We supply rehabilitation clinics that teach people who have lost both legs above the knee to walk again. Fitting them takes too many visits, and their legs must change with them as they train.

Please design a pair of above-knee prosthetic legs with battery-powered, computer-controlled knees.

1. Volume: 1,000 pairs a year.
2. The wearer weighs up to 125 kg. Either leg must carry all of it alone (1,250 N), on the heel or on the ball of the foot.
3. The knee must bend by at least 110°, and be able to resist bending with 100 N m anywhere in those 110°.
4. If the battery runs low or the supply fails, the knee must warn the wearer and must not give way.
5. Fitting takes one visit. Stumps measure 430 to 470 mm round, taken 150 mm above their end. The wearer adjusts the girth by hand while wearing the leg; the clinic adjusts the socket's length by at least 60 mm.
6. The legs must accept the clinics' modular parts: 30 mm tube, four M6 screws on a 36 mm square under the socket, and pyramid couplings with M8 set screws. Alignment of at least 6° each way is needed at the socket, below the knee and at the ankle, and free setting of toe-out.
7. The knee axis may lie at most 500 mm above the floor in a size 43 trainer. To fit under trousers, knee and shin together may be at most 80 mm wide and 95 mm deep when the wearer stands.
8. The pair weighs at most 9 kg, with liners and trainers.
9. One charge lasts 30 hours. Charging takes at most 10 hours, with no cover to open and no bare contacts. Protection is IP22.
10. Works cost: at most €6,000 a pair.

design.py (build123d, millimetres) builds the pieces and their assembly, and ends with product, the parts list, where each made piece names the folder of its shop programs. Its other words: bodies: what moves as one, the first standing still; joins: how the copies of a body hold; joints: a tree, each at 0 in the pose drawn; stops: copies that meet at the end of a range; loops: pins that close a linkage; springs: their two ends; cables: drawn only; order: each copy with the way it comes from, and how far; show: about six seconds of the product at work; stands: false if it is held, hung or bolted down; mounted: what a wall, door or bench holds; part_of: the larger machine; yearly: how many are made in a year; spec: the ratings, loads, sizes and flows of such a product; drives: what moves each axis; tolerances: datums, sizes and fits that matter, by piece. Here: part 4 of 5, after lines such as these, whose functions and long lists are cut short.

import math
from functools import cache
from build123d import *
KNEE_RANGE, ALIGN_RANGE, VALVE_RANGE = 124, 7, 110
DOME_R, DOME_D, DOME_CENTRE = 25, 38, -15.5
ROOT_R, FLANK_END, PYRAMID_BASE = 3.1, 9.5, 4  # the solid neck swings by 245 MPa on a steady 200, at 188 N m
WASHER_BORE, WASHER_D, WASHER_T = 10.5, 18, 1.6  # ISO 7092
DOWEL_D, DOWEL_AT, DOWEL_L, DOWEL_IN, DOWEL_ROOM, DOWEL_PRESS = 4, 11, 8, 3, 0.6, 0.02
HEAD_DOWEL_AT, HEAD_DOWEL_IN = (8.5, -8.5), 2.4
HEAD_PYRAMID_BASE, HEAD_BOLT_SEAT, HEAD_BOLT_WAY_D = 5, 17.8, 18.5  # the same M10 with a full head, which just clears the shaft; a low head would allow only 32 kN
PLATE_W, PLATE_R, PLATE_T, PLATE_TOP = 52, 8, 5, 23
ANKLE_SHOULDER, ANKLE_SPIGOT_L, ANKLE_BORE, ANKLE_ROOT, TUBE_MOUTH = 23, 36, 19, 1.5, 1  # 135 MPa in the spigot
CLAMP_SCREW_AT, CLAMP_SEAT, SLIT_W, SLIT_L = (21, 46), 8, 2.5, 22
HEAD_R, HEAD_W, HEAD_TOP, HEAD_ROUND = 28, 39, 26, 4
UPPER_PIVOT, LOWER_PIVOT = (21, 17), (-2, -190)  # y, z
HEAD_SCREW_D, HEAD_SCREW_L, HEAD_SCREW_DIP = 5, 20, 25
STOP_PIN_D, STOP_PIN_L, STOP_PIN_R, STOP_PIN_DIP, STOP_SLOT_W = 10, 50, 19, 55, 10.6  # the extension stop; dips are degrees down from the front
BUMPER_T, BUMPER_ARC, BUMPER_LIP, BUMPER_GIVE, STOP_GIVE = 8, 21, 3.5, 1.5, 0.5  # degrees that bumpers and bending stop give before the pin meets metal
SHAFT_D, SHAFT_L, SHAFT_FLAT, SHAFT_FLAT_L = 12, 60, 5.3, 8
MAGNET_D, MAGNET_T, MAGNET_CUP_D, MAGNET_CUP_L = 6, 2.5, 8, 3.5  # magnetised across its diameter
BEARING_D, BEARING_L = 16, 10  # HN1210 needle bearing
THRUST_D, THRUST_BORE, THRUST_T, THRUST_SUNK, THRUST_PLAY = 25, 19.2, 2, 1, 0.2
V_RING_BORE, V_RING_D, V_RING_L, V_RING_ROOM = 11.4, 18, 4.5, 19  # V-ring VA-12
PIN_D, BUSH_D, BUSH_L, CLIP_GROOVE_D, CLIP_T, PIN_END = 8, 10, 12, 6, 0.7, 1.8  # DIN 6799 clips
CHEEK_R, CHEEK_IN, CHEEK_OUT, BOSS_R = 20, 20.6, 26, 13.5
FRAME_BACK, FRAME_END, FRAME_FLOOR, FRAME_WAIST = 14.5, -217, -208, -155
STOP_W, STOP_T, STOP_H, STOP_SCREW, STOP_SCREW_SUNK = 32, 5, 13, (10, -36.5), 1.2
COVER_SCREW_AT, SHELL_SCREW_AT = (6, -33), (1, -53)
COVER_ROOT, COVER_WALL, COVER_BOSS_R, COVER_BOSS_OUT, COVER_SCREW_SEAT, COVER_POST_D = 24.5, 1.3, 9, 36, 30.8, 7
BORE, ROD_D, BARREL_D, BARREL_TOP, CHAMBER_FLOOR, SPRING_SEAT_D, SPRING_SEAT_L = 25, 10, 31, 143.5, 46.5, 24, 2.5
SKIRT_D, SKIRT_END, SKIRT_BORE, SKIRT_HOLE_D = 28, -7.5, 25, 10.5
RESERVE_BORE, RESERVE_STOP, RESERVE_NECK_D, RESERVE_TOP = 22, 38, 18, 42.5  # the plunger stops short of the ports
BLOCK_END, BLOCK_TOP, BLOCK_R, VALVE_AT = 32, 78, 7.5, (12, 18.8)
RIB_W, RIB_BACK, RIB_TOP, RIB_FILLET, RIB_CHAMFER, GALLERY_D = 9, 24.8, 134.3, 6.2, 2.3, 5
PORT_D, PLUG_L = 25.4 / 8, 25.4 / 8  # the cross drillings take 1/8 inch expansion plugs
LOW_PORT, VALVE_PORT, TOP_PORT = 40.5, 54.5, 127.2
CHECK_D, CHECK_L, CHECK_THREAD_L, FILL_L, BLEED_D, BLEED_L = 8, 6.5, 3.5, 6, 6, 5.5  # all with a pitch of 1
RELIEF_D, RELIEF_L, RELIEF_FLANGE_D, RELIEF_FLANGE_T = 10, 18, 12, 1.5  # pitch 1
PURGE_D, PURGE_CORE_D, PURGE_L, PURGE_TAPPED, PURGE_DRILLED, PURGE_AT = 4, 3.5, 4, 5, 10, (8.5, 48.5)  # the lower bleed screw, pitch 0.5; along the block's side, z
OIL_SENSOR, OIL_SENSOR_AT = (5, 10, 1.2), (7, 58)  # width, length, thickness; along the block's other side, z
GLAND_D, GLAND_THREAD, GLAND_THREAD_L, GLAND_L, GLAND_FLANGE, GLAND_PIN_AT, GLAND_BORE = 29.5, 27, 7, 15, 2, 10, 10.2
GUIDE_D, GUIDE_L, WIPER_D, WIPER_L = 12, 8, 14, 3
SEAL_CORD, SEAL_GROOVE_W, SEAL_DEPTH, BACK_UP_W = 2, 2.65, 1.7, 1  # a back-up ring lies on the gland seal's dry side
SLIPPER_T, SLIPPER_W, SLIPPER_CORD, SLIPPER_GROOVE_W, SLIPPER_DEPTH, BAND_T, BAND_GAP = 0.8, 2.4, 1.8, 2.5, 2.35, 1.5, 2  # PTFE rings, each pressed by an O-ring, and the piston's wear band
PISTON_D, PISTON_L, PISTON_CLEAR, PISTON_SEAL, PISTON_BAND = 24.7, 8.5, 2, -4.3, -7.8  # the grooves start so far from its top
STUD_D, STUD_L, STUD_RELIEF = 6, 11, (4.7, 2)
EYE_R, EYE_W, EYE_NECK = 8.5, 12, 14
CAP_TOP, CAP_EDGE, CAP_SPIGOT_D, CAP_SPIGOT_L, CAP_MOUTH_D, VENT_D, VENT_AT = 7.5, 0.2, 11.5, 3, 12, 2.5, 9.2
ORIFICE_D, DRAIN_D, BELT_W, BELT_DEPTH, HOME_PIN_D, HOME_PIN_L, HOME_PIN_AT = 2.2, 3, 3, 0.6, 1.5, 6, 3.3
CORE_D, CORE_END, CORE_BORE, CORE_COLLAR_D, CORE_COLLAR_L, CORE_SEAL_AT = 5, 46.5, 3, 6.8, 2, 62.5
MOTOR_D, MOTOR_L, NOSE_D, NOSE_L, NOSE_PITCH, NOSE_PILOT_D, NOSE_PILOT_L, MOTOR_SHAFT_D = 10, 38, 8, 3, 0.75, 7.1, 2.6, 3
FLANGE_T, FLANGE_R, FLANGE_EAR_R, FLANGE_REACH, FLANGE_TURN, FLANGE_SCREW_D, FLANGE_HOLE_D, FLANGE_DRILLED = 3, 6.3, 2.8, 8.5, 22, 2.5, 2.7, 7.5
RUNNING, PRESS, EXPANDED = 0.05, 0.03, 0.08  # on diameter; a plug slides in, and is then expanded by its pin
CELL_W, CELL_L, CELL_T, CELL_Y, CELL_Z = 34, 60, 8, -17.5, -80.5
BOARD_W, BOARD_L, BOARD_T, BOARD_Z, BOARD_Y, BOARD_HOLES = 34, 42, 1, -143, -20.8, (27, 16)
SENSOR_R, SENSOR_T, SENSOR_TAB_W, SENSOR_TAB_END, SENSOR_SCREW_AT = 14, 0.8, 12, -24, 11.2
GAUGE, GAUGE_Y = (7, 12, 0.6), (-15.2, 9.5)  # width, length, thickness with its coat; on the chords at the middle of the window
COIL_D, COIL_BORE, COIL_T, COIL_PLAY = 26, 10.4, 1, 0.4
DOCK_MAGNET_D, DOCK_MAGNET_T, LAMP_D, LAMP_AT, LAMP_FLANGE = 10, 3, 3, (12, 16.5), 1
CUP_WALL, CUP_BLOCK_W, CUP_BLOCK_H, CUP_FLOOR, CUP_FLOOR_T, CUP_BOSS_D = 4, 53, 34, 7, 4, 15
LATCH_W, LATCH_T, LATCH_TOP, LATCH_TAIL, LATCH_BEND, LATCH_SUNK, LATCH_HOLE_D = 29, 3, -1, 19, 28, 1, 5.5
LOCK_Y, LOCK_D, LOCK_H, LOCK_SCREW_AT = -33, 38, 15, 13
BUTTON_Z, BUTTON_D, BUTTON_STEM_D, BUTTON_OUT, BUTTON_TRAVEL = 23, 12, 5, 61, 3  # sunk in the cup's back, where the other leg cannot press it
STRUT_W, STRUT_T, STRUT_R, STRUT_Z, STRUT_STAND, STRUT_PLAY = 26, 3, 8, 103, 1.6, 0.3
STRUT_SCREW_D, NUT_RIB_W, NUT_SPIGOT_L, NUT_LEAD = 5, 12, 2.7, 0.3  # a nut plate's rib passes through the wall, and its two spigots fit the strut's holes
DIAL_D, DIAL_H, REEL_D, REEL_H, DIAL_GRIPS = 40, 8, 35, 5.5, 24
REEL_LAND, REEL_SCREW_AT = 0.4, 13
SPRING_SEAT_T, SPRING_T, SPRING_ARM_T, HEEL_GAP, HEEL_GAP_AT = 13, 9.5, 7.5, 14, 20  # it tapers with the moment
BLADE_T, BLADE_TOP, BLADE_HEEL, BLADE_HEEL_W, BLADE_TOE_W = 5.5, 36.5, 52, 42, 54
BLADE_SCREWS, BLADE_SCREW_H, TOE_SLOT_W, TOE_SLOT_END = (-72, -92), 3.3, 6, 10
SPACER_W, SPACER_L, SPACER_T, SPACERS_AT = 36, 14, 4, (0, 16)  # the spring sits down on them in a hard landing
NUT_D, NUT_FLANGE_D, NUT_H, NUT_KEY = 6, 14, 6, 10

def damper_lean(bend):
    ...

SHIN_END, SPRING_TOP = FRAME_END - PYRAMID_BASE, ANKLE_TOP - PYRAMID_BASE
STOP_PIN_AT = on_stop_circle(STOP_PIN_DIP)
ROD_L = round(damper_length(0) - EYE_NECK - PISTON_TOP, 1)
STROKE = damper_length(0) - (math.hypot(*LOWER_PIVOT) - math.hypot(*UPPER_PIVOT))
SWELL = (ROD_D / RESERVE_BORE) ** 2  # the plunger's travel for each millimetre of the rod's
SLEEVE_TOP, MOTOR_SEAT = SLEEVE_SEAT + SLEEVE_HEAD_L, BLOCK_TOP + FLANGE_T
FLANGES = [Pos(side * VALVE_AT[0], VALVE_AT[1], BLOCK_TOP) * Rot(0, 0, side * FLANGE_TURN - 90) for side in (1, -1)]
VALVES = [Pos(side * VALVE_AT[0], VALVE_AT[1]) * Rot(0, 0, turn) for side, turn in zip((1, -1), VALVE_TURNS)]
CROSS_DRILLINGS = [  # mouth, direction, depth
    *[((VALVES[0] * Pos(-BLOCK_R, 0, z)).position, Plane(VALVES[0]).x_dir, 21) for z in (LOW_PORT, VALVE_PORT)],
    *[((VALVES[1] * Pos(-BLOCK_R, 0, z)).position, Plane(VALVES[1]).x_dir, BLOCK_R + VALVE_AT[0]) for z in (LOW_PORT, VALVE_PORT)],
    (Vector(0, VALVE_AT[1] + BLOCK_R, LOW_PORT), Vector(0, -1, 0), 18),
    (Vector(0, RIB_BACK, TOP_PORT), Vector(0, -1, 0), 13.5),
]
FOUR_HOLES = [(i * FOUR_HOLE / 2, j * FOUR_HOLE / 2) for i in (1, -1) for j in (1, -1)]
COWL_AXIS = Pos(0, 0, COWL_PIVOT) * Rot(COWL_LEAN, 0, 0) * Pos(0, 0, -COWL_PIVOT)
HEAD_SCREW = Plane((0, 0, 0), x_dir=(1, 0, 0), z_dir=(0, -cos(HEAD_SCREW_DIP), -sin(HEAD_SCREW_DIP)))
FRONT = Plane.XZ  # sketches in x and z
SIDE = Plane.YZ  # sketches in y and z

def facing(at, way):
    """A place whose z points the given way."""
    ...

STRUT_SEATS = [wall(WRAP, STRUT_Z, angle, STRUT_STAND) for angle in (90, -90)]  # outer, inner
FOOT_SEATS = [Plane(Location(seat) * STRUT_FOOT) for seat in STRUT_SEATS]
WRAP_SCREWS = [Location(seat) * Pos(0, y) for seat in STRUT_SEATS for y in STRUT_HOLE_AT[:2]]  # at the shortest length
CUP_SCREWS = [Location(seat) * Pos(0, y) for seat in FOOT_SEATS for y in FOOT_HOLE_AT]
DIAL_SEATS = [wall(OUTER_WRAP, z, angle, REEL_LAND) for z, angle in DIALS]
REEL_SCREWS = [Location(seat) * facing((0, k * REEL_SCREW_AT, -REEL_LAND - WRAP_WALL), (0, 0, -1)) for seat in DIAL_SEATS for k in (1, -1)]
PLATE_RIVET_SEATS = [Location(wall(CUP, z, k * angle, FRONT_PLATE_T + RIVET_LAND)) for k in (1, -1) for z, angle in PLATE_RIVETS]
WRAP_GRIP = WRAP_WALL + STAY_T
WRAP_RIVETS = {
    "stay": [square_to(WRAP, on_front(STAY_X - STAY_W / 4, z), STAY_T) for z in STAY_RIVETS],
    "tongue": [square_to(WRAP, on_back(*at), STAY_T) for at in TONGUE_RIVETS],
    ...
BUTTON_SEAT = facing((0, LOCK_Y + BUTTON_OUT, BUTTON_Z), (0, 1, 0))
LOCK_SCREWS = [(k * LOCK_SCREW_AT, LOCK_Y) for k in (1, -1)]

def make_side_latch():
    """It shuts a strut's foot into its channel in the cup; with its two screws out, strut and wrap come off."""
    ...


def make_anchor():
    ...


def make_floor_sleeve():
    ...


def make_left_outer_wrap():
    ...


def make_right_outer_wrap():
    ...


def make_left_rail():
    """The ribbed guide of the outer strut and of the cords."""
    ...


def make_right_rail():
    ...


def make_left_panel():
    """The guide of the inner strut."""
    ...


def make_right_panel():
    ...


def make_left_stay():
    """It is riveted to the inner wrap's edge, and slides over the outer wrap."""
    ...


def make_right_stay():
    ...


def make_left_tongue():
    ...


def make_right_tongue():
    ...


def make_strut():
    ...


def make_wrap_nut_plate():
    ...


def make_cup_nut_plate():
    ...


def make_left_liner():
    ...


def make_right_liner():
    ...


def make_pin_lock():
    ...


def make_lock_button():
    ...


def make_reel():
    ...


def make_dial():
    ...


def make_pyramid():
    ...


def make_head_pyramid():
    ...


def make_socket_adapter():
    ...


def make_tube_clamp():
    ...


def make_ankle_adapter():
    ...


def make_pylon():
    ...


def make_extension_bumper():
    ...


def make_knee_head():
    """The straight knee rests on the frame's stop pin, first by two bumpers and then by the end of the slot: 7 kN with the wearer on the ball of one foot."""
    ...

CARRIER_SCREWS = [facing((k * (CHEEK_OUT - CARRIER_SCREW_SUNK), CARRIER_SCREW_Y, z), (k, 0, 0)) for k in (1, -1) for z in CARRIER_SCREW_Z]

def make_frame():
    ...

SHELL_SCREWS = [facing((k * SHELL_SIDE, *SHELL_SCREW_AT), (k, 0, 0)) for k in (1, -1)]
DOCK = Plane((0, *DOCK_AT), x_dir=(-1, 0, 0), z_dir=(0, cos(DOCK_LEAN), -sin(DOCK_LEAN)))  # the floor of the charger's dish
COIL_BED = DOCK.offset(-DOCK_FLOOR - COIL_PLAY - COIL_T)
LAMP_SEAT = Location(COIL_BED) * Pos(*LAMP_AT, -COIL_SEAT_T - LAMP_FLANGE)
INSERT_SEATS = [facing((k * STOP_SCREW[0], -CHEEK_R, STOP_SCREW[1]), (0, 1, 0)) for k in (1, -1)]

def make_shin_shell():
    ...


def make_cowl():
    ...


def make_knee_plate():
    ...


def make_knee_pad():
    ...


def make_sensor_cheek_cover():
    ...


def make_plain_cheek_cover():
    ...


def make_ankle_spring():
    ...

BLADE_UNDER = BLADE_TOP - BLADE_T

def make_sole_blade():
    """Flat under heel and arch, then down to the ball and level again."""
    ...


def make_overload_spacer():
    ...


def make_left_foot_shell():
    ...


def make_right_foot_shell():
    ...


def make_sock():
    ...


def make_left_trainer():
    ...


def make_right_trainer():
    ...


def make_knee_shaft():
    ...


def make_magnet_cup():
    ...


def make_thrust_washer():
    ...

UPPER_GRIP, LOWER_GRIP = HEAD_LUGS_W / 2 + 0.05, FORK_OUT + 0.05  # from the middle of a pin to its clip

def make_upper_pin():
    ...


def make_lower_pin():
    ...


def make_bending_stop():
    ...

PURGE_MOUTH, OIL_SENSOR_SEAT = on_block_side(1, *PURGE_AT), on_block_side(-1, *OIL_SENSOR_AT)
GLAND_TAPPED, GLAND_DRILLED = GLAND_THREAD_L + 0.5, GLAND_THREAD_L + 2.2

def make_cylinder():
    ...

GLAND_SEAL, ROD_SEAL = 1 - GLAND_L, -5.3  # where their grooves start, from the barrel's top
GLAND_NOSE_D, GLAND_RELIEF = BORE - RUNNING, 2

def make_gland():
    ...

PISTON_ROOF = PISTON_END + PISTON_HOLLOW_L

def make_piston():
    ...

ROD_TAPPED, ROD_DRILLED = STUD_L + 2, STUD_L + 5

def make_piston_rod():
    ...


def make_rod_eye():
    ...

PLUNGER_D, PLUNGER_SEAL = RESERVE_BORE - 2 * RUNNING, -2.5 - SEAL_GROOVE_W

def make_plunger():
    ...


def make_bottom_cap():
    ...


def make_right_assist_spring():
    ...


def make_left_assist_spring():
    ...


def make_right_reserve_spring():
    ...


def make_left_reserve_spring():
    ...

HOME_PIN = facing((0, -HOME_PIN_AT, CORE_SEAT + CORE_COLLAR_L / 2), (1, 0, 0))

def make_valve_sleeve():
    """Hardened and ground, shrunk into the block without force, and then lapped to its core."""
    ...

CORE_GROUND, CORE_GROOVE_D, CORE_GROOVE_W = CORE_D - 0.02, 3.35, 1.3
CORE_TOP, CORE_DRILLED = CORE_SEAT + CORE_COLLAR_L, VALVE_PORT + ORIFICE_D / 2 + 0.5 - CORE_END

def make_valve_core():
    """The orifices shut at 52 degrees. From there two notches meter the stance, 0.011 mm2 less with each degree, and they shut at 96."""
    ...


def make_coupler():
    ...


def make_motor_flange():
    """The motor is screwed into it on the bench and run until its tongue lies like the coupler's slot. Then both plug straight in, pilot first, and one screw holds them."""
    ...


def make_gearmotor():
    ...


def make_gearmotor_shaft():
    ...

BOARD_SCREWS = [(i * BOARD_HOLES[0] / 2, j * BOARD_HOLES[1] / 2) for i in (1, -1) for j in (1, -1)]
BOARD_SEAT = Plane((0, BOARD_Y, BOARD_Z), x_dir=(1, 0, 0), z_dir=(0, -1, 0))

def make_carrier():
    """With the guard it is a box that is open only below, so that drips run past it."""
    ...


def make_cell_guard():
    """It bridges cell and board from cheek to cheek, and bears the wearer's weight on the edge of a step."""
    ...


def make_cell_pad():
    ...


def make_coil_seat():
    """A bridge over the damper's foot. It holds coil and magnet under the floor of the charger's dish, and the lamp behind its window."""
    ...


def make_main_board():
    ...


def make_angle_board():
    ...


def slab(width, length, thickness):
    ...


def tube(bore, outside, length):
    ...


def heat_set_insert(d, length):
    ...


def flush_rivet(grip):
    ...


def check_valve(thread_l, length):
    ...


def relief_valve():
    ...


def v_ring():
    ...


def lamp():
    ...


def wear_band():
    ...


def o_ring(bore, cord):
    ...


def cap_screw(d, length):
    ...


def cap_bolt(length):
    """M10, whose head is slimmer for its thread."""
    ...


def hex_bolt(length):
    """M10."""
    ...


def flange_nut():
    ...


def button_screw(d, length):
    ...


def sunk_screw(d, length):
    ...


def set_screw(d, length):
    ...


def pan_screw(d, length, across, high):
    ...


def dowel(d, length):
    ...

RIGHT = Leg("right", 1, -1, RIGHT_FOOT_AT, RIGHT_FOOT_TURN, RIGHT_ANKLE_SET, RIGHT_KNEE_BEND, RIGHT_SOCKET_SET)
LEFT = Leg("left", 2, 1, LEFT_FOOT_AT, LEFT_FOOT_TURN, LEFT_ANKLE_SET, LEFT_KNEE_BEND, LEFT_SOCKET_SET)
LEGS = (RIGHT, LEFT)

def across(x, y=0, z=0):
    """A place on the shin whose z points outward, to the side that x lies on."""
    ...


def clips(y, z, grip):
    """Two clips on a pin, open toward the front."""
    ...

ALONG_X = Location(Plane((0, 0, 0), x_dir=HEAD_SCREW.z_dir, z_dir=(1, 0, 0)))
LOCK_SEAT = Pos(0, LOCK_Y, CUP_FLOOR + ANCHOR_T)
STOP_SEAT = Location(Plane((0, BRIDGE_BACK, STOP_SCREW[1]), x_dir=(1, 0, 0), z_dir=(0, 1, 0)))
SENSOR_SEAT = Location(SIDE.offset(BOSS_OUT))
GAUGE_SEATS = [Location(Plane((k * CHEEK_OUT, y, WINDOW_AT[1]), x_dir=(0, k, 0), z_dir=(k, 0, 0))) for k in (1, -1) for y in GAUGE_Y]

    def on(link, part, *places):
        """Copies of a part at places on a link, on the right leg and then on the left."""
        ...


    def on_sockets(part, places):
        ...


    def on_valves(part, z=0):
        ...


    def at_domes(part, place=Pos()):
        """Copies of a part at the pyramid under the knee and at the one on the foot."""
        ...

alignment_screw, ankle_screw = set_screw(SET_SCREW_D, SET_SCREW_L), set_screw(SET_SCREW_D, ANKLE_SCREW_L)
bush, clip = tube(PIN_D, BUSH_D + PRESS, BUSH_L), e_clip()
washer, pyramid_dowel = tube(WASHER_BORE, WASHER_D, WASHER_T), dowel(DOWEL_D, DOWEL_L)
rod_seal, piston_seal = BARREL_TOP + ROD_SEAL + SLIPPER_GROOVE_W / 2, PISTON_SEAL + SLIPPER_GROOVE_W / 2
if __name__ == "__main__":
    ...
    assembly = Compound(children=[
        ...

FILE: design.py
        RIGHT.socket * make_right_outer_wrap(),  # Right outer wrap-1
        LEFT.socket * make_left_outer_wrap(),  # Left outer wrap-1
        RIGHT.socket * make_right_stay(),  # Right stay-1
        LEFT.socket * make_left_stay(),  # Left stay-1
        RIGHT.socket * make_right_panel(),  # Right panel-1
        LEFT.socket * make_left_panel(),  # Left panel-1
        RIGHT.socket * make_right_tongue(),  # Right tongue-1
        LEFT.socket * make_left_tongue(),  # Left tongue-1
        RIGHT.socket * make_right_rail(),  # Right rail-1
        LEFT.socket * make_left_rail(),  # Left rail-1
        RIGHT.socket * make_right_liner(),  # Right liner-1
        LEFT.socket * make_left_liner(),  # Left liner-1
        *on("socket", make_anchor(), Pos(0, 0, CUP_FLOOR)),  # Anchor
        *on("socket", make_floor_sleeve(), *[Pos(*at) for at in FOUR_HOLES]),  # Floor sleeve
        *on("socket", make_pin_lock(), LOCK_SEAT),  # Pin lock
        *on("socket", make_lock_button(), BUTTON_SEAT),  # Lock button
        *on("socket", sunk_screw(4, 14), *[facing((*at, CUP_FLOOR), (0, 0, -1)) for at in LOCK_SCREWS]),  # Lock screw
        *on_sockets(flush_rivet(WRAP_GRIP), sum(WRAP_RIVETS.values(), [])),  # Wrap rivet
        *on_sockets(make_strut(), [Location(seat) for seat in STRUT_SEATS]),  # Strut
        *on_sockets(make_side_latch(), [Location(seat.offset(STRUT_T)) for seat in FOOT_SEATS]),  # Side latch
        *on_sockets(make_wrap_nut_plate(), [Location(seat) for seat in STRUT_SEATS]),  # Wrap nut plate
        *on_sockets(make_cup_nut_plate(), [Location(seat) for seat in FOOT_SEATS]),  # Cup nut plate
        *on_sockets(button_screw(STRUT_SCREW_D, 8), [place * Pos(0, 0, STRUT_T) for place in WRAP_SCREWS]),  # Strut screw
        *on_sockets(button_screw(STRUT_SCREW_D, 10), [place * Pos(0, 0, STRUT_T + LATCH_T - LATCH_SUNK) for place in CUP_SCREWS]),  # Latch screw
        *on_sockets(sunk_screw(3, 8), REEL_SCREWS),  # Reel screw
        *on_sockets(make_reel(), [Location(seat) for seat in DIAL_SEATS]),  # Reel
        *on_sockets(make_dial(), [Location(seat) for seat in DIAL_SEATS]),  # Dial
        *on("adapter", make_socket_adapter()),  # Socket adapter
        *on("socket", sunk_screw(6, 20), *[facing((x, y, -PLATE_T), (0, 0, -1)) for x, y in FOUR_HOLES]),  # Plate screw
        *[place * alignment_screw for leg in LEGS for place in leg.set_screws()[:8]],  # Set screw
        *[place * ankle_screw for leg in LEGS for place in leg.set_screws()[8:]],  # Ankle set screw
        *on("head", make_knee_head()),  # Knee head
        *on("head_dome", make_head_pyramid()),  # Head pyramid
        *on("head_dome", pyramid_dowel, Pos(*HEAD_DOWEL_AT, HEAD_DOWEL_IN - DOWEL_L - HEAD_PYRAMID_BASE)),  # Head dowel
        *on("head", washer, Pos(0, 0, HEAD_BOLT_SEAT - WASHER_T)),  # Head washer
        *on("head", cap_bolt(16), facing((0, 0, HEAD_BOLT_SEAT - WASHER_T), (0, 0, -1))),  # Head bolt
        *on("head", make_extension_bumper(), *[Location(SIDE.offset(x)) for x in (HEAD_W / 2 - BUMPER_T, -HEAD_W / 2)]),  # Extension bumper
        *on("head", make_thrust_washer(), across(HEAD_W / 2 - THRUST_SUNK), across(THRUST_SUNK - HEAD_W / 2)),  # Thrust washer
        *on("head", v_ring(), across(CHEEK_IN - V_RING_L), across(V_RING_L - CHEEK_IN)),  # Bearing seal
        *on("head", make_knee_shaft(), ALONG_X),  # Knee shaft
        *on("head", make_magnet_cup(), across(SHAFT_L / 2)),  # Magnet cup
        *on("head", tube(0, MAGNET_D, MAGNET_T), across(SHAFT_L / 2 - MAGNET_T)),  # Magnet
        *on("head", set_screw(HEAD_SCREW_D, HEAD_SCREW_L), Location(HEAD_SCREW) * Pos(0, 0, SHAFT_FLAT + HEAD_SCREW_L)),  # Shaft screw
        *on("head", make_upper_pin(), across(0, *UPPER_PIVOT)),  # Upper pin
        *on("head", clip, *clips(*UPPER_PIVOT, UPPER_GRIP)),  # Upper clip
        *on("shin", make_frame()),  # Frame
        *on("shin", slab(*GAUGE), *GAUGE_SEATS),  # Strain gauge
        *on("shin", tube(SHAFT_D, BEARING_D, BEARING_L), across(CHEEK_IN), across(-CHEEK_IN)),  # Needle bearing
        *on("shin", dowel(STOP_PIN_D, STOP_PIN_L), facing((-STOP_PIN_L / 2, *STOP_PIN_AT), (1, 0, 0))),  # Stop pin
        *on("shin", make_lower_pin(), across(0, *LOWER_PIVOT)),  # Lower pin
        *on("shin", clip, *clips(*LOWER_PIVOT, LOWER_GRIP)),  # Lower clip
        *on("shin", make_bending_stop(), STOP_SEAT),  # Bending stop
        *on("shin", sunk_screw(3, 14), *[STOP_SEAT * Pos(k * STOP_SCREW[0], 0, STOP_T - STOP_SCREW_SUNK) for k in (1, -1)]),  # Stop screw
        *on("shin", make_cowl()),  # Cowl
        *on("shin", heat_set_insert(3, 4), *INSERT_SEATS),  # Cowl insert
        *on("shin", make_knee_plate(), COWL_AXIS),  # Knee plate
        *on("shin", make_knee_pad(), COWL_AXIS),  # Knee pad
        *on("shin", make_sensor_cheek_cover()),  # Sensor cheek cover
        *on("shin", make_plain_cheek_cover()),  # Plain cheek cover
        *on("shin", sunk_screw(3, 10), across(COVER_SCREW_SEAT, *COVER_SCREW_AT), across(-COVER_SCREW_SEAT, *COVER_SCREW_AT)),  # Cover screw
        *on("shin", make_shin_shell()),  # Shin shell
        *on("shin", button_screw(3, 12), *SHELL_SCREWS),  # Shell screw
        *on("shin", make_carrier()),  # Carrier
        *on("shin", make_cell_guard()),  # Cell guard
        *on("shin", sunk_screw(3, 8), *CARRIER_SCREWS),  # Carrier screw
        *on("shin", slab(CELL_W, CELL_L, CELL_T), Location(FRONT.offset(-CELL_Y)) * Pos(0, CELL_Z)),  # Cell
        *on("shin", make_cell_pad(), Location(FRONT.offset(CELL_T - CELL_Y)) * Pos(0, CELL_Z)),  # Cell pad
        *on("shin", make_main_board(), Location(BOARD_SEAT)),  # Main board
        *on("shin", pan_screw(2.2, 6.5, 4.2, 1.8), *[Location(BOARD_SEAT) * Pos(*at, BOARD_T) for at in BOARD_SCREWS]),  # Board screw
        *on("shin", make_angle_board(), SENSOR_SEAT),  # Angle board
        *on("shin", pan_screw(2, 6, 4, 1.6), *[SENSOR_SEAT * Pos(k * SENSOR_SCREW_AT, 0, SENSOR_T) for k in (1, -1)]),  # Sensor screw
        *on("shin", make_coil_seat()),  # Coil seat
        *on("shin", tube(COIL_BORE, COIL_D, COIL_T), Location(COIL_BED)),  # Charging coil
        *on("shin", tube(0, DOCK_MAGNET_D, DOCK_MAGNET_T), Location(COIL_BED.offset(COIL_T - DOCK_MAGNET_T))),  # Charger magnet
        *on("shin", lamp(), LAMP_SEAT),  # Charge lamp
        *on("damper", make_cylinder()),  # Cylinder
        *on("damper", relief_valve(), Pos(0, 0, RESERVE_TOP)),  # Relief valve
        *on("damper", check_valve(CHECK_THREAD_L, CHECK_L), Pos(0, VALVE_AT[1], RESERVE_TOP)),  # Check valve
        *on("damper", tube(0, PORT_D + EXPANDED, PLUG_L), *[facing(mouth + way * 0.2, way) for mouth, way, depth in CROSS_DRILLINGS]),  # Sealing plug
        *on("damper", check_valve(FILL_L, FILL_L), Pos(0, VALVE_AT[1], BLOCK_END)),  # Fill valve
        *on("damper", set_screw(BLEED_D, BLEED_L), Pos(0, VALVE_AT[1], RIB_TOP)),  # Bleed screw
        *on("damper", set_screw(PURGE_D, PURGE_L), PURGE_MOUTH),  # Lower bleed screw
        *on("damper", slab(*OIL_SENSOR), OIL_SENSOR_SEAT),  # Oil sensor
        *on("damper", make_gland(), Pos(0, 0, BARREL_TOP)),  # Gland
        *on("damper", o_ring(BORE - 3.5, SEAL_CORD), Pos(0, 0, BARREL_TOP + GLAND_SEAL + SEAL_GROOVE_W / 2)),  # Gland seal
        *on("damper", tube(BORE - 2 * SEAL_DEPTH, BORE, BACK_UP_W), Pos(0, 0, BARREL_TOP + GLAND_SEAL + SEAL_GROOVE_W)),  # Back-up ring
        *on("damper", tube(ROD_D + PRESS, GUIDE_D + PRESS, GUIDE_L), Pos(0, 0, BARREL_TOP - GLAND_L)),  # Rod bush
        *on("damper", o_ring(11.3, SLIPPER_CORD), Pos(0, 0, rod_seal)),  # Rod O-ring
        *on("damper", tube(ROD_D, ROD_D + 2 * SLIPPER_T, SLIPPER_W), Pos(0, 0, rod_seal - SLIPPER_W / 2)),  # Rod seal
        *on("damper", tube(ROD_D - 0.3, WIPER_D + 0.3, WIPER_L), Pos(0, 0, BARREL_TOP + GLAND_FLANGE - WIPER_L)),  # Wiper
        *on("damper", make_bottom_cap()),  # Bottom cap
        *on("damper", bush, across(SKIRT_D / 2 - BUSH_L), across(BUSH_L - SKIRT_D / 2)),  # Lower bush

        *on_valves(make_valve_sleeve()),  # Valve sleeve
        *on("damper", dowel(HOME_PIN_D, HOME_PIN_L), *[valve * HOME_PIN * Pos(0, 0, -HOME_PIN_L / 2) for valve in VALVES]),  # Homing pin
        *on_valves(make_valve_core()),  # Valve core
        *on_valves(o_ring(3.2, 1), CORE_SEAL_AT + CORE_GROOVE_W / 2),  # Core seal
        *on_valves(make_coupler(), CORE_TOP),  # Coupler
        *on_valves(make_gearmotor(), MOTOR_SEAT),  # Gearmotor
        *on_valves(make_gearmotor_shaft(), MOTOR_SEAT),  # Gearmotor shaft
        *on("damper", make_motor_flange(), *FLANGES),  # Motor flange
        *on("damper", cap_screw(FLANGE_SCREW_D, 8), *[flange * Pos(FLANGE_REACH, 0, FLANGE_T) for flange in FLANGES]),  # Flange screw
        *on("rod", make_piston_rod()),  # Piston rod
        *on("rod", make_piston()),  # Piston
        *on("rod", o_ring(20, SLIPPER_CORD), Pos(0, 0, piston_seal)),  # Piston O-ring
        *on("rod", tube(BORE - 2 * SLIPPER_T, BORE, SLIPPER_W), Pos(0, 0, piston_seal - SLIPPER_W / 2)),  # Piston seal
        *on("rod", wear_band(), Pos(0, 0, PISTON_BAND + (SLIPPER_GROOVE_W - SLIPPER_W) / 2)),  # Wear band
        *on("rod", make_rod_eye(), Pos(0, 0, ROD_L + EYE_NECK)),  # Rod eye
        *on("rod", bush, facing((-BUSH_L / 2, 0, ROD_L + EYE_NECK), (1, 0, 0))),  # Eye bush
        *on("plunger", make_plunger()),  # Plunger
        *on("plunger", o_ring(RESERVE_BORE - 3.5, SEAL_CORD), Pos(0, 0, PLUNGER_SEAL + SEAL_GROOVE_W / 2)),  # Plunger seal
        RIGHT.damper * Pos(0, 0, CHAMBER_FLOOR) * make_right_assist_spring(),  # Right assist spring-1
        LEFT.damper * Pos(0, 0, CHAMBER_FLOOR) * make_left_assist_spring(),  # Left assist spring-1
        RIGHT.damper * Pos(0, 0, CAP_TOP) * make_right_reserve_spring(),  # Right reserve spring-1
        LEFT.damper * Pos(0, 0, CAP_TOP) * make_left_reserve_spring(),  # Left reserve spring-1
        *at_domes(make_pyramid()),  # Pyramid
        *at_domes(pyramid_dowel, Pos(0, -DOWEL_AT, DOWEL_IN - DOWEL_L - PYRAMID_BASE)),  # Dowel
        *on("shin", washer, Pos(0, 0, FRAME_FLOOR)),  # Frame washer
        *on("shin", hex_bolt(16), Pos(0, 0, FRAME_FLOOR + WASHER_T)),  # Frame bolt
        *on("clamp", make_tube_clamp()),  # Tube clamp
        *on("clamp", cap_screw(5, 16), facing((CLAMP_SEAT, *CLAMP_SCREW_AT), (1, 0, 0))),  # Clamp screw
        *on("ankle", make_pylon(), Pos(0, 0, ANKLE_SHOULDER)),  # Pylon
        *on("ankle", make_ankle_adapter()),  # Ankle adapter
        *on("foot", make_ankle_spring()),  # Ankle spring
        *on("foot", washer, Pos(0, 0, SPRING_TOP - SPRING_SEAT_T - WASHER_T)),  # Foot washer
        *on("foot", hex_bolt(20), facing((0, 0, SPRING_TOP - SPRING_SEAT_T - WASHER_T), (0, 0, -1))),  # Foot bolt
        *on("foot", make_sole_blade()),  # Sole blade
        *on("foot", button_screw(6, 20), *[facing((0, y, BLADE_UNDER), (0, 0, -1)) for y in BLADE_SCREWS]),  # Blade screw
        *on("foot", flange_nut(), *[Pos(0, y, BLADE_TOP + SPRING_ARM_T) for y in BLADE_SCREWS]),  # Blade nut
        *on("foot", make_overload_spacer(), *[Pos(0, y, BLADE_TOP) for y in SPACERS_AT]),  # Overload spacer
        RIGHT.foot * make_right_foot_shell(),  # Right foot shell-1
        LEFT.foot * make_left_foot_shell(),  # Left foot shell-1
        *on("foot", make_sock()),  # Sock
        RIGHT.foot * make_right_trainer(),  # Right trainer-1
        LEFT.foot * make_left_trainer(),  # Left trainer-1
    ])


# ---------------------------------------------------------------- the product
def made(name, material, finish, count=1, **more):
    return {name: (count, {"folder": name.lower().replace(" ", "_"), "material": material, "finish": finish, **more})}


def bought(name, what, count=1, **more):
    return {name: (count, {"bought": what, **more})}


def handed(kind, name, *words, **more):
    return kind(f"Right {name}", *words, **more) | kind(f"Left {name}", *words, **more)


def thread(male, d, pitch, start, end):
    return {"male": male, "d": d, "pitch": pitch, "from": list(start), "to": list(end)}


def axial(male, d, pitch, start, end, x=0, y=0):
    return thread(male, d, pitch, (x, y, start), (x, y, end))


ALLOY, BLACK, BRIGHT = "aluminium 7075-T6", "#232425 anodised", "aluminium"
TEMPERED = "stainless steel 420"
GEARMOTOR = "DC gear motor 10 mm, 4.5 V 0.31 A, 0.9 mN m, 12500 rpm, 64:1, with quadrature encoder, axial lead and JST SH plug"
DIAL = "lacing dial 40 mm with ratchet brake and cord"
NBR = {"material": "rubber NBR", "finish": "black rubber"}
PTFE = {"material": "PTFE", "finish": "#4f8f86 plastic", "flexible": True}
BRONZE = {"material": "phosphor bronze", "finish": "bronze"}
BUSH = "PTFE-lined wrapped bush 8 x 10 x 12, ISO 3547, for a seat 10 H7"
WASHER = "hardened washer ISO 7092, 10.5 x 18 x 1.6"
SPRING_FOOT = "carbon spring foot, size 27, for 125 kg, tested to ISO 22675 P6, with a seat for an M10 pyramid adapter"
CARBON = {"material": "carbon fibre laminate", "finish": "black plastic"}
LOCK = "shuttle lock for a liner pin, with its sprung release"
PIECES = {name: entry for group in (  # name: (copies on one leg, what it is)
    made("Cup", "PA6-GF30", "#252625 plastic"),
    made("Front plate", "PA6", "#2b2c2b plastic"),
    bought("Plate rivet", "RIVET 3x7", 6, finish="blackened steel", set=True),
    handed(made, "inner wrap", "PA6", "#5b5b57 plastic"),
    handed(made, "outer wrap", "PA6", "#5b5b57 plastic"),
    handed(made, "stay", "TPU", "#484945 plastic"),  # 64 Shore D, like panel and rail
    handed(made, "tongue", "PA6", "#484945 plastic"),
    handed(made, "panel", "TPU", "#30302e plastic"),
    handed(made, "rail", "TPU", "#30302e plastic"),
    bought("Wrap rivet", "countersunk solid rivet 3 x 8, aluminium, set flush", 15, material="aluminium 5052-H32", finish="#484945 anodised", grams=0.15, set=True),
    handed(bought, "liner", "silicone locking liner for the thigh, 3 mm, with pin", material="silicone", finish="#a9aaa6 rubber", grams=450),
    made("Anchor", "aluminium 6061-T6", BRIGHT),
    made("Floor sleeve", "stainless steel 303", "steel", 4),
    bought("Pin lock", LOCK, material="aluminium 6061-T6", finish="black plastic", grams=45, threads=[axial(False, 4, 0.7, 0, 9, x=k * LOCK_SCREW_AT) for k in (1, -1)]),
    bought("Lock button", LOCK, material="stainless steel 304", finish="steel", grams=8),
    bought("Lock screw", "ISO10642 M4x14", 2),
    made("Strut", ALLOY, BLACK, 2),
    made("Side latch", "PA6-GF30", "#333433 plastic", 2),
    made("Wrap nut plate", ALLOY, BLACK, 2),
    made("Cup nut plate", ALLOY, BLACK, 2),
    bought("Strut screw", "ISO7380 M5x8", 4),
    bought("Latch screw", "ISO7380 M5x10", 4, finish="blackened steel"),
    bought("Reel screw", "ISO10642 M3x8", 4),
    bought("Reel", DIAL, 2, material="PA6-GF30", finish="black plastic", grams=8, threads=[axial(False, 3, 0.5, 0, REEL_H, y=k * REEL_SCREW_AT) for k in (1, -1)]),
    bought("Dial", DIAL, 2, material="PA6-GF30", finish="#4b4c4b plastic", grams=11),
    made("Socket adapter", TEMPERED, "steel"),
    bought("Plate screw", "ISO10642 M6x20", 4),
    bought("Set screw", "ISO4026 M8x14", 8, finish="blackened steel"),
    bought("Ankle set screw", "ISO4026 M8x12", 4, finish="blackened steel"),
    made("Knee head", ALLOY, BLACK),
    made("Head pyramid", TEMPERED, "steel"),
    bought("Head dowel", "ISO2338 4x8"),
    bought("Head washer", WASHER, finish="steel", grams=2),
    bought("Head bolt", "ISO4762 M10x16"),  # class 10.9
    made("Extension bumper", "rubber NBR", "black rubber", 2),
    bought("Bearing seal", "V-ring seal VA-12", 2, grams=0.5, **NBR),
    made("Knee shaft", "bearing steel 100Cr6", "chrome"),
    made("Magnet cup", "aluminium 6061-T6", BRIGHT),
    bought("Magnet", "MAGNET 6x2.5"),
    bought("Shaft screw", "ISO4026 M5x20"),
    made("Upper pin", "stainless steel 420", "steel"),  # hardened to yield at 1300 MPa, like the lower pin
    bought("Upper clip", "DIN6799 6", 2),
    made("Frame", ALLOY, BLACK),
    bought("Strain gauge", "foil strain gauge, T rosette as a half bridge, 2 x 1000 Ohm, matched to aluminium, coated, with lead", 4, finish="#b9772e plastic", grams=0.2),
    bought("Needle bearing", "full-complement drawn cup needle bearing HN1210, 12 x 16 x 10, greased", 2, material="bearing steel 100Cr6", finish="steel", grams=5.3),
    bought("Stop pin", "hardened stainless dowel pin ISO 8734, 10 x 50", material="stainless steel 420", finish="steel", grams=30),
    made("Thrust washer", "acetal (POM)", "black plastic", 2),
    made("Lower pin", "stainless steel 420", "steel"),
    bought("Lower clip", "DIN6799 6", 2),
    made("Bending stop", "acetal (POM)", "black plastic"),
    bought("Stop screw", "ISO10642 M3x14", 2),
    made("Cowl", "PC-ABS", "#272828 plastic"),
    bought("Cowl insert", "INSERT M3x4", 2),
    made("Knee plate", "aluminium 5052-H32", BRIGHT),
    made("Knee pad", "rubber", "#232424 rubber"),
    made("Sensor cheek cover", "PC-ABS", "#272828 plastic"),
    made("Plain cheek cover", "PC-ABS", "#272828 plastic"),
    bought("Cover screw", "ISO10642 M3x10", 2, finish="blackened steel"),
    made("Shin shell", "PC-ABS", "#2c2c2a paint"),
    bought("Shell screw", "ISO7380 M3x12", 2, finish="blackened steel"),
    made("Carrier", "PC-ABS V0", "black plastic"),
    made("Cell guard", ALLOY, BLACK),
    bought("Carrier screw", "ISO10642 M3x8", 4),
    bought("Cell", "lithium-polymer cell 803460, 3.7 V 1800 mAh, with protection circuit, thermistor and latching JST GH plug", finish="aluminium", grams=32),
    made("Cell pad", "foam", "black rubber"),
    made("Main board", "FR4", "green"),
    bought("Board screw", "TAPPING 2.2x6.5", 4),
    made("Angle board", "FR4", "green"),
    bought("Sensor screw", "ISO7045 M2x6", 2),
    made("Coil seat", "PC-ABS", "black plastic"),
    bought("Charging coil", "inductive charging receiver 5 V 0.5 A, 26 mm ring on a ferrite sheet, self-adhesive, with lead", finish="black plastic", grams=4),
    bought("Charger magnet", "MAGNET 10x3"),
    bought("Charge lamp", "LED 3"),
    made("Cylinder", ALLOY, BLACK, threads=[axial(False, GLAND_THREAD, 1, BARREL_TOP, BARREL_TOP - GLAND_TAPPED)]),
    bought("Relief valve", "screw-in shock and anti-cavitation valve M10x1: opens at 220 bar, 5 l/min free the other way", material="stainless steel 303", finish="steel", grams=7,
           threads=[axial(True, RELIEF_D, 1, 0, CHAMBER_FLOOR - RESERVE_TOP)]),
    bought("Check valve", "screw-in check valve M8x1, 5 l/min, 350 bar", material="stainless steel 303", finish="steel", grams=1.5, threads=[axial(True, CHECK_D, 1, 0, CHECK_THREAD_L)]),
    bought("Sealing plug", "expansion sealing plug 1/8 x 1/8 inch, with its taper pin", 6, material="stainless steel 303", finish="steel", grams=0.2),
    bought("Fill valve", "soft-seated non-return filling valve M8x1, coated with sealant", finish="steel", grams=1.7, threads=[axial(True, CHECK_D, 1, 0, FILL_L)]),
    bought("Bleed screw", "taper screw plug M6x1, DIN 158 thread, coated with sealant", finish="steel", grams=1, threads=[axial(True, BLEED_D, 1, 0, -BLEED_L)]),
    bought("Lower bleed screw", "taper screw plug M4x0.5, coated with sealant", finish="steel", grams=0.3, threads=[axial(True, PURGE_D, 0.5, 0, -PURGE_L)]),
    bought("Oil sensor", "NTC surface temperature sensor 10 kOhm, -40 to 125 C, with lead and JST SH plug", finish="black plastic", grams=0.5),
    made("Gland", ALLOY, BLACK, threads=[axial(True, GLAND_THREAD, 1, -GLAND_THREAD_L, -GLAND_RELIEF)]),
    bought("Gland seal", "ORING 21.5x2", **NBR),
    bought("Back-up ring", "PTFE back-up ring 21.6 x 25 x 1, scarf-cut", grams=0.3, **PTFE),
    bought("Rod bush", "PTFE-lined wrapped bush 10 x 12 x 8, ISO 3547, for a seat 12 H7", grams=2, **BRONZE),
    bought("Rod O-ring", "ORING 11.3x1.8", **NBR),
    bought("Rod seal", "PTFE slipper ring for a 10 mm rod, 350 bar", grams=0.2, **PTFE),
    bought("Wiper", "rod wiper 10 x 14 x 3", grams=0.4, **NBR),
    made("Bottom cap", ALLOY, BRIGHT),
    bought("Lower bush", BUSH, 2, grams=2.5, **BRONZE),
    made("Valve sleeve", "stainless steel 420", "steel", 2),
    bought("Homing pin", "ISO2338 1.5x6", 2),
    made("Valve core", "stainless steel 420", "steel", 2),
    bought("Core seal", "ORING 3.2x1", 2, **NBR),
    made("Coupler", "acetal (POM)", "white plastic", 2),
    bought("Gearmotor", GEARMOTOR, 2, finish="steel", grams=15, threads=[axial(True, NOSE_D, NOSE_PITCH, 0, -NOSE_L)]),
    bought("Gearmotor shaft", GEARMOTOR, 2, finish="steel", grams=0.5),
    made("Motor flange", "stainless steel 304", "steel", 2),
    bought("Flange screw", "ISO4762 M2.5x8", 2),
    made("Piston rod", "hardened shaft steel", "chrome", threads=[axial(True, STUD_D, 1, -STUD_RELIEF[1], -STUD_L), axial(False, STUD_D, 1, ROD_L, ROD_L - ROD_TAPPED)]),
    made("Piston", ALLOY, BRIGHT, threads=[axial(False, STUD_D, 1, 0, PISTON_ROOF)]),
    bought("Piston O-ring", "ORING 20x1.8", **NBR),
    bought("Piston seal", "PTFE slipper ring for a 25 mm bore, 350 bar", grams=0.4, **PTFE),
    bought("Wear band", "split PTFE guide ring for a 25 mm bore", grams=0.7, **PTFE),
    made("Rod eye", TEMPERED, "steel", threads=[axial(True, STUD_D, 1, -EYE_NECK - STUD_RELIEF[1], -EYE_NECK - STUD_L)]),
    bought("Eye bush", BUSH, grams=2.5, **BRONZE),
    made("Plunger", ALLOY, BLACK),  # the cylinder's alloy, so its play is the same hot and cold
    bought("Plunger seal", "ORING 18.5x2", **NBR),
    handed(made, "assist spring", "spring steel", "steel"),
    handed(made, "reserve spring", "spring steel", "steel"),
    made("Pyramid", TEMPERED, "steel", 2),
    bought("Dowel", "ISO2338 4x8", 2),
    bought("Frame washer", WASHER, finish="steel", grams=2),
    bought("Frame bolt", "ISO4017 M10x16"),  # class 10.9
    made("Tube clamp", TEMPERED, "steel"),
    bought("Clamp screw", "ISO4762 M5x16"),
    made("Pylon", ALLOY, BRIGHT),
    made("Ankle adapter", TEMPERED, "steel"),
    bought("Ankle spring", SPRING_FOOT, grams=190, **CARBON),
    bought("Foot washer", WASHER, finish="steel", grams=2),
    bought("Foot bolt", "ISO4017 M10x20"),  # class 10.9
    bought("Sole blade", SPRING_FOOT, grams=95, **CARBON),
    bought("Blade screw", "ISO7380 M6x20", 2),
    bought("Blade nut", "hexagon flange nut ISO 4161, M6", 2, finish="steel", grams=3.5, threads=[axial(False, NUT_D, 1, 0, NUT_H)]),
    made("Overload spacer", "rubber", "black rubber", 2),
    handed(made, "foot shell", "foam", "#c08a6c rubber"),
    bought("Sock", "knitted protective sock for a spring foot", material="fabric", finish="black fabric", grams=20),
    handed(bought, "trainer", "trainer, size 43", material="fabric", finish="#2f3136 fabric", grams=330),
) for name, entry in group.items()}


def copies(leg, *names):
    """The copies of these pieces on one leg; (name, k) is the k-th of them alone."""
    out = []
    for name in names:
        name, only = name if isinstance(name, tuple) else (name, None)
        if name.islower():
            out.append(f"{leg.name.title()} {name}-1")
        else:
            count = PIECES[name][0]
            out += [f"{name}-{(leg.number - 1) * count + k + 1}" for k in range(count) if only in (None, k)]
    return out


def point(place, *at):
    return list((place * Pos(*at or (0, 0, 0))).position)


def way(place, *along):
    return list((Vector(point(place, *along)) - place.position).normalized())


VALVE_NAMES, DIAL_NAMES, ALIGNMENTS = ("bending valve", "straightening valve"), ("lower dial", "upper dial"), ("socket", "pylon", "ankle")
ALIGNMENT_SCREWS = [(name, k) for name in ("Set screw", "Ankle set screw") for k in range(PIECES[name][0])]


def link_of(leg, link):
    """Only the wearer joins the two legs: his thighs hold both sockets."""
    return "sockets" if link == "socket" else f"{leg.name} {link}"


def bodies(leg):
    links = {
        "socket": ["Cup", "Front plate", "Plate rivet", "inner wrap", "outer wrap", "stay", "tongue", "panel", "rail", "Wrap rivet", "liner", "Anchor", "Floor sleeve", "Pin lock", "Lock screw",
                   "Strut", "Side latch", "Wrap nut plate", "Cup nut plate", "Strut screw", "Latch screw", "Reel", "Reel screw", "Socket adapter", "Plate screw"],
        "knee head": ["Knee head", "Head pyramid", "Head dowel", "Head washer", "Head bolt", "Extension bumper", "Thrust washer", "Bearing seal", "Knee shaft", "Magnet cup", "Magnet", "Shaft screw", "Upper pin", "Upper clip"],
        "shin": ["Frame", "Strain gauge", "Needle bearing", "Stop pin", "Lower pin", "Lower clip", "Bending stop", "Stop screw", "Cowl", "Cowl insert", "Knee plate", "Knee pad", "Sensor cheek cover",
                 "Plain cheek cover", "Cover screw", "Shin shell", "Shell screw", "Carrier", "Cell guard", "Carrier screw", "Cell", "Cell pad", "Main board", "Board screw", "Angle board", "Sensor screw", "Coil seat", "Charging coil",
                 "Charger magnet", "Charge lamp", ("Pyramid", 0), ("Dowel", 0), "Frame washer", "Frame bolt"],
        "damper": ["Cylinder", "Relief valve", "Check valve", "Sealing plug", "Fill valve", "Bleed screw", "Lower bleed screw", "Oil sensor", "Gland", "Gland seal", "Back-up ring", "Rod bush", "Rod O-ring", "Rod seal", "Wiper", "Bottom cap", "Lower bush",
                   "Valve sleeve", "Homing pin", "Gearmotor", "Motor flange", "Flange screw", "assist spring", "reserve spring"],
        "rod": ["Piston rod", "Piston", "Piston O-ring", "Piston seal", "Wear band", "Rod eye", "Eye bush"],
        "release": ["Lock button"],
        "plunger": ["Plunger", "Plunger seal"],
        "clamp": ["Tube clamp", "Clamp screw"],
        "pylon": ["Pylon", "Ankle adapter"],
        "foot": [("Pyramid", 1), ("Dowel", 1), "Ankle spring", "Foot washer", "Foot bolt", "Sole blade", "Blade screw", "Blade nut", "Overload spacer", "foot shell", "Sock", "trainer"],
        **{name: [(piece, k) for piece in ("Valve core", "Core seal", "Coupler", "Gearmotor shaft")] for k, name in enumerate(VALVE_NAMES)},
        **{name: [("Dial", k)] for k, name in enumerate(DIAL_NAMES)},
        **{f"{ALIGNMENTS[k // 4]} screw {k % 4 + 1}": [screw] for k, screw in enumerate(ALIGNMENT_SCREWS)},
    }
    return {link_of(leg, link): copies(leg, *names) for link, names in links.items()}


def joins(leg):
    """Every thread in metal is set with threadlocker as well."""
    pairs = [
        *[(("Plate rivet", k), "Cup", "stake") for k in range(len(PLATE_RIVET_SEATS))],
        *[(("Cowl insert", k), "Cowl", "press") for k in (0, 1)],  # knurled and melted in
        *[(("Wrap rivet", k), wrap, "stake") for k, wrap in enumerate(8 * ["inner wrap"] + 4 * ["outer wrap"] + 3 * ["inner wrap"])],
        *[(("Cup nut plate", k), "Cup", "glue") for k in (0, 1)],  # epoxy fills the play round rib and pegs
        *[(("Floor sleeve", k), "Cup", "glue") for k in range(len(FOUR_HOLES))], ("Anchor", "Cup", "glue"),  # bedded in epoxy, so the floor has no play between the plates
        ("liner", "Pin lock", "snap"),
        ("Head dowel", "Head pyramid", "press"), *[(("Extension bumper", k), "Knee head", "glue") for k in (0, 1)], ("Stop pin", "Frame", "press"),
        ("Magnet cup", "Knee shaft", "glue"), ("Magnet", "Magnet cup", "glue"), *[(("Needle bearing", k), "Frame", "press") for k in (0, 1)],
        ("Knee plate", "Cowl", "glue"), ("Knee pad", "Knee plate", "glue"), ("Coil seat", "Frame", "glue"),
        *[(piece, "Coil seat", "glue") for piece in ("Charging coil", "Charger magnet", "Charge lamp")],
        *[(("Strain gauge", k), "Frame", "glue") for k in range(len(GAUGE_SEATS))], ("Oil sensor", "Cylinder", "glue"),
        ("Cell pad", "Cell", "glue"), ("Cell", "Carrier", "glue"),  # by foam tape that peels off
        ("Bottom cap", "Cylinder", "glue"), *[((piece, k), seat, "press") for piece, seat in (("Lower bush", "Bottom cap"), ("Valve sleeve", "Cylinder")) for k in (0, 1)],
        *[(("Sealing plug", k), "Cylinder", "press") for k in range(len(CROSS_DRILLINGS))],  # expanded in place, which seals them
        *[(("Homing pin", k), ("Valve sleeve", k), "glue") for k in (0, 1)],
        ("Wiper", "Gland", "press"), ("Rod bush", "Gland", "press"), ("Eye bush", "Rod eye", "press"), *[(("Dowel", k), ("Pyramid", k), "press") for k in (0, 1)],
        ("Pylon", "Ankle adapter", "glue"), *[(("Overload spacer", k), "Sole blade", "glue") for k in (0, 1)],
    ]
    return [[*copies(leg, a, b), how] for a, b, how in pairs]


BACKED_OUT, TAKEN_OUT = 6 * 360, 14 * 360  # a set screw, to free its pyramid and to leave its thread


def joints(leg):
    def joint(name, kind, on, moves, place, axis, span=None, **more):
        return {"name": f"{leg.name} {name}", "type": kind, "on": link_of(leg, on), "moves": f"{leg.name} {moves}", "at": point(place), "axis": way(place, *axis), **({"range": span} if span else {}), **more}

    def alignment(k, on, moves, dome, receiver, pyramid):
        """Four set screws lock it. Once they are backed out, the receiver tilts on its dome, as far as ALIGN_RANGE from the middle in any direction."""
        axis = Plane(dome).z_dir
        tilt = axis.cross(Vector(1, 0, 0)).normalized()
        set_off = [math.degrees(Plane(receiver).z_dir.cross(axis).dot(about)) for about in (tilt, axis.cross(tilt))]
        spans = [[round(end * math.sqrt(ALIGN_RANGE**2 - other**2) - this, 1) for end in (-1, 1)] for this, other in (set_off, set_off[::-1])]
        return joint(f"{ALIGNMENTS[k]} alignment", "ball", on, moves, dome * Pos(0, 0, DOME_CENTRE), (0, 0, 1), {"tilt": spans[0], "lean": spans[1], "turn": [-1, 1]},
                     after={f"{leg.name} {ALIGNMENTS[k]} screw {n}": BACKED_OUT for n in (1, 2, 3, 4)}, holds_by=copies(leg, ALIGNMENT_SCREWS[4 * k], pyramid))

    leans = [damper_lean(leg.bend) - damper_lean(bend) for bend in range(KNEE_RANGE + 1)]
    return [
        alignment(0, "socket", "knee head", leg.head_dome, leg.adapter, "Head pyramid"),
        joint("knee", "hinge", "knee head", "shin", leg.shin, (1, 0, 0), [-leg.bend, KNEE_RANGE - leg.bend], holds_by="load"),
        joint("damper pivot", "hinge", "shin", "damper", leg.damper, (1, 0, 0), [min(leans), max(leans)]),
        joint("piston", "slide", "damper", "rod", leg.rod, (0, 0, -1), [-leg.sunk, STROKE - leg.sunk]),
        joint("plunger", "slide", "damper", "plunger", leg.plunger, (0, 0, -1), [-SWELL * leg.sunk, SWELL * (STROKE - leg.sunk)], holds_by="load"),
        *[joint(name, "hinge", "damper", name, leg.damper * valve * Pos(0, 0, VALVE_PORT), (0, 0, 1), [0, VALVE_RANGE]) for name, valve in zip(VALVE_NAMES, VALVES)],
        joint("release", "slide", "socket", "release", leg.socket * Pos(0, LOCK_Y, BUTTON_Z), (0, -1, 0), [0, BUTTON_TRAVEL], holds_by="hand"),
        alignment(1, "shin", "clamp", leg.clamp, leg.clamp, ("Pyramid", 0)),
        # With its screw slack the clamp lets the tube slide out as well
        joint("toe-out", "hinge", "clamp", "pylon", leg.clamp, (0, 0, 1), holds_by=copies(leg, "Tube clamp", "Pylon")),
        alignment(2, "pylon", "foot", leg.ankle_dome, leg.ankle, ("Pyramid", 1)),
        *[joint(name, "hinge", "socket", name, leg.on_socket(seat), (0, 0, 1), holds_by=copies(leg, ("Reel", k), ("Dial", k))) for k, (name, seat) in enumerate(zip(DIAL_NAMES, DIAL_SEATS))],
        *[joint(name := f"{ALIGNMENTS[k // 4]} screw {k % 4 + 1}", "screw", ("socket", "clamp", "pylon")[k // 4], name, place, (0, 0, 1), [0, TAKEN_OUT], pitch=1.25, comes_out=True)
          for k, place in enumerate(leg.set_screws())],
    ]

def order(leg):
    def put(name, place=None, along=(0, 0, 1), travel=30, **more):
        what = [f"@{leg.name} {name[1:]}"] if name[0] == "@" else copies(leg, name)
        return {"put": what, **({"from": way(place, *along), "travel": travel} if place else {}), **more}

    def each(name, places, along=(0, 0, 1), travel=30, start=0):
        return [put((name, start + k), place, along, travel) for k, place in enumerate(places)]

    def group(name, *steps):
        return {"group": f"{leg.name} {name}", "steps": list(steps)}

    def set_screws(k):
        return [put(screw, place, travel=16) for screw, place in zip(ALIGNMENT_SCREWS, leg.set_screws())][4 * k:4 * k + 4]

    down, front, back, outer, inner = (0, 0, -1), (0, -1, 0), (0, 1, 0), (1, 0, 0), (-1, 0, 0)
    shin, head, damper, foot, socket = leg.shin, leg.head, leg.damper, leg.foot, leg.socket
    sides = [shin * across(1), shin * across(-1)]
    struts, feet = ([leg.on_socket(seat) for seat in seats] for seats in (STRUT_SEATS, FOOT_SEATS))
    rivets, plate_rivets, cup_screws, wrap_screws, reel_screws = (
        [leg.on_socket(Plane(place)) for place in places] for places in (sum(WRAP_RIVETS.values(), []), PLATE_RIVET_SEATS, CUP_SCREWS, WRAP_SCREWS, REEL_SCREWS))

    def on_plate(k):
        first = 9 + 3 * k
        return [put(("Wrap nut plate", k), struts[k], down, 15), *each("Wrap rivet", rivets[first:first + 3], travel=10, start=first)]

    def on_strut(k):
        return [put(("Strut", k), struts[k], travel=10), *each("Strut screw", wrap_screws[2 * k:2 * k + 2], travel=10, start=2 * k)]

    cup_plates = [put(("Cup nut plate", k), path=[[40 * v for v in way(place, *down)], [270 * v for v in way(socket, 0, 0, 1)]]) for k, place in enumerate(feet)]
    return [
        group("plunger", put("Plunger"), put("Plunger seal", damper, travel=8)),
        group("gland", put("Gland"), put("Back-up ring", in_place="opened"), put("Gland seal", damper, down, 6), put("Rod O-ring", damper, travel=12), put("Rod seal", in_place="opened"),  # folded, and opened out in its groove
              put("Rod bush", damper, down, 10), put("Wiper", damper, travel=5)),
        group("piston", put("Piston"), put("Piston O-ring", damper, travel=8), put("Piston seal", in_place="opened"),  # stretched over a cone, and sized in a sleeve
              put("Wear band", damper, down, 30)),
        group("rod", put("Piston rod"), put("@piston", damper, down, 14), put("@gland", damper, travel=75),
              put("Rod eye", damper, travel=14), put("Eye bush", damper, outer, 14)),
        *[group(name, put(("Valve core", k)), put(("Core seal", k), damper, down, 20)) for k, name in enumerate(VALVE_NAMES)],
        *[group(f"{name}'s sleeve", put(("Valve sleeve", k)), put(("Homing pin", k), damper * VALVES[k] * HOME_PIN, travel=10)) for k, name in enumerate(VALVE_NAMES)],
        *[group(f"{name}'s motor", {"put": copies(leg, ("Gearmotor", k), ("Gearmotor shaft", k))}, put(("Motor flange", k), damper, down, 10)) for k, name in enumerate(VALVE_NAMES)],
        group("damper", put("Cylinder"), put("Relief valve", damper, down, 75), put("Check valve", damper, down, 70), *[put(f"@{name}'s sleeve", damper, travel=110) for name in VALVE_NAMES],
              *each("Sealing plug", [damper * facing(mouth, -along) for mouth, along, depth in CROSS_DRILLINGS], travel=5),
              put("@plunger", damper, down, 55), put("reserve spring", damper, down, 55), put("Bottom cap", damper, down, 25), *each("Lower bush", sides, travel=14),
              put("assist spring", damper, travel=100), put("@rod", damper, travel=80), *[put("@" + name, damper, travel=95) for name in VALVE_NAMES], put("Coupler", damper, travel=75),
              *[put(f"@{name}'s motor", damper, travel=76) for name in VALVE_NAMES], put("Flange screw", damper, travel=75),
              put("Fill valve", damper, down, 50), put("Bleed screw", damper, travel=20), put("Lower bleed screw", damper * PURGE_MOUTH, travel=8), put("Oil sensor", damper * OIL_SENSOR_SEAT, travel=5)),
        group("head pyramid", put("Head pyramid"), put("Head dowel", head, down, 35)),
        group("head", put("Knee head"), put("@head pyramid", head, travel=12), put("Head washer", head, down, 50), put("Head bolt", head, down, 65),
              *each("Extension bumper", sides, travel=10), *each("Bearing seal", sides, travel=6), *each("Thrust washer", sides, travel=5),
              put("@damper", head, back, 40), put("Upper pin", head, outer, 40), put("Upper clip", head, back, 14)),
        group("shaft", put("Knee shaft"), put("Magnet cup", head, outer, 6), put("Magnet", head, outer, 5)),
        group("cowl", put("Cowl"), put("Cowl insert", shin, back, 6), put("Knee plate", shin, front, 20), put("Knee pad", shin, front, 20)),
        group("carrier", put("Carrier"), put("Main board", shin, front, 10), put("Board screw", shin, front, 8), put("Cell", shin, front, 10), put("Cell pad", shin, front, 5)),
        group("coil", put("Coil seat"), *[put(piece, shin * Location(DOCK), travel=12) for piece in ("Charger magnet", "Charging coil")], put("Charge lamp", shin * Location(DOCK), down, 12)),
        group("lower pyramid", put(("Pyramid", 0)), put(("Dowel", 0), shin, travel=8)),
        group("knee", put("Frame"), *each("Strain gauge", [shin * seat for seat in GAUGE_SEATS], travel=5),
              *each("Needle bearing", sides, travel=12), put("@lower pyramid", shin, down, 10), put("Frame washer", shin, travel=230), put("Frame bolt", shin, travel=260),
              put("Bending stop", shin, back, 40), put("@head", shin, back, 70), put("@shaft", shin, outer, 65), put("Stop pin", shin, outer, 60), put("Shaft screw", head * Location(HEAD_SCREW), travel=28),
              put("Lower pin", shin, outer, 48), put("Lower clip", shin, back, 25),
              put("@carrier", shin, front, 15), put("Cell guard", shin, front, 26), *each("Carrier screw", [shin * place for place in CARRIER_SCREWS], travel=10), put("@coil", shin, back, 10),
              put("@cowl", shin, front, 25), put("Stop screw", shin, back, 60), put("Angle board", shin, outer, 8), put("Sensor screw", shin, outer, 8),
              put("Sensor cheek cover", shin, outer, 12), put("Plain cheek cover", shin, inner, 12), put("Shin shell", shin, down, 210),
              *each("Cover screw", sides, travel=16), *each("Shell screw", sides, travel=14)),
        group("foot pyramid", put(("Pyramid", 1)), put(("Dowel", 1), foot, down, 8)),
        group("foot", {"put": copies(leg, "Ankle spring", "Sole blade")}, put("Blade screw", foot, down, 22), put("Blade nut", foot, travel=10), put("Overload spacer", foot, outer, 45),
              put("@foot pyramid", foot, travel=10),
              {"put": copies(leg, "Foot washer"), "path": [[10 * v for v in way(foot, *down)], [45 * v for v in way(foot, *outer)]]},
              {"put": copies(leg, "Foot bolt"), "path": [[37 * v for v in way(foot, *down)], [45 * v for v in way(foot, *outer)]]},
              *[put(cover, in_place="opened") for cover in ("Sock", "foot shell", "trainer")]),  # each is stretched over the one before
        group("pylon", put("Ankle adapter"), put("Pylon", shin, travel=40), put("Tube clamp", shin, travel=32), put("Clamp screw", leg.clamp, outer, 20)),
        group("anchor", put("Anchor"), put("Pin lock", socket, travel=10), put("Lock screw", socket, down, 14)),
        group("inner wrap", put("inner wrap"), *on_plate(1), put("stay", socket, front), put("tongue", socket, back), put("panel", struts[1]), *each("Wrap rivet", rivets[:8], travel=10), *on_strut(1)),
        group("outer wrap", put("outer wrap"), *on_plate(0), put("rail", struts[0]), *each("Wrap rivet", rivets[8:9], travel=10, start=8),
              *[{**put(("Reel", k), leg.on_socket(seat), travel=10), "put": copies(leg, ("Reel", k), ("Dial", k))} for k, seat in enumerate(DIAL_SEATS)],
              *each("Reel screw", reel_screws, travel=10)),
        group("socket", put("Cup"), put("Front plate", socket, front), *each("Plate rivet", plate_rivets, travel=12), put("Floor sleeve", socket, down, 10), put("@anchor", socket, travel=70),
              put("Lock button", socket, back, 60), put("Socket adapter", socket, down, 10), put("Plate screw", socket, down, 35),
              put("@inner wrap", socket, (-leg.hand, 0, 0), 100), put("@outer wrap", socket, travel=220), *on_strut(0), *cup_plates,
              *each("Side latch", feet, travel=10), *each("Latch screw", cup_screws, travel=12), put("liner", in_place="opened")),  # the wraps spring apart for it once the dials are released
        group("leg", put("@knee"), put("@pylon", shin, down, 22), *set_screws(1), put("@foot", foot, down, 22), *set_screws(2), put("@socket", head, travel=22), *set_screws(0)),
    ]


def lead(leg, d, finish, *points):
    """A cable through points (link, x, y, z), each with the way that it runs there."""
    frames = {"shin": leg.shin, "damper": leg.damper, "socket": leg.socket, "foot": leg.foot}
    spots = [Vector(point(frames[link], *at)) for link, *at in points]
    ways = [(spots[min(k + 1, len(spots) - 1)] - spots[max(k - 1, 0)]).normalized() for k in range(len(spots))]
    return {"d": d, "finish": finish, "through": [[link_of(leg, link), list(at), list(along)] for (link, *_), at, along in zip(points, spots, ways)]}
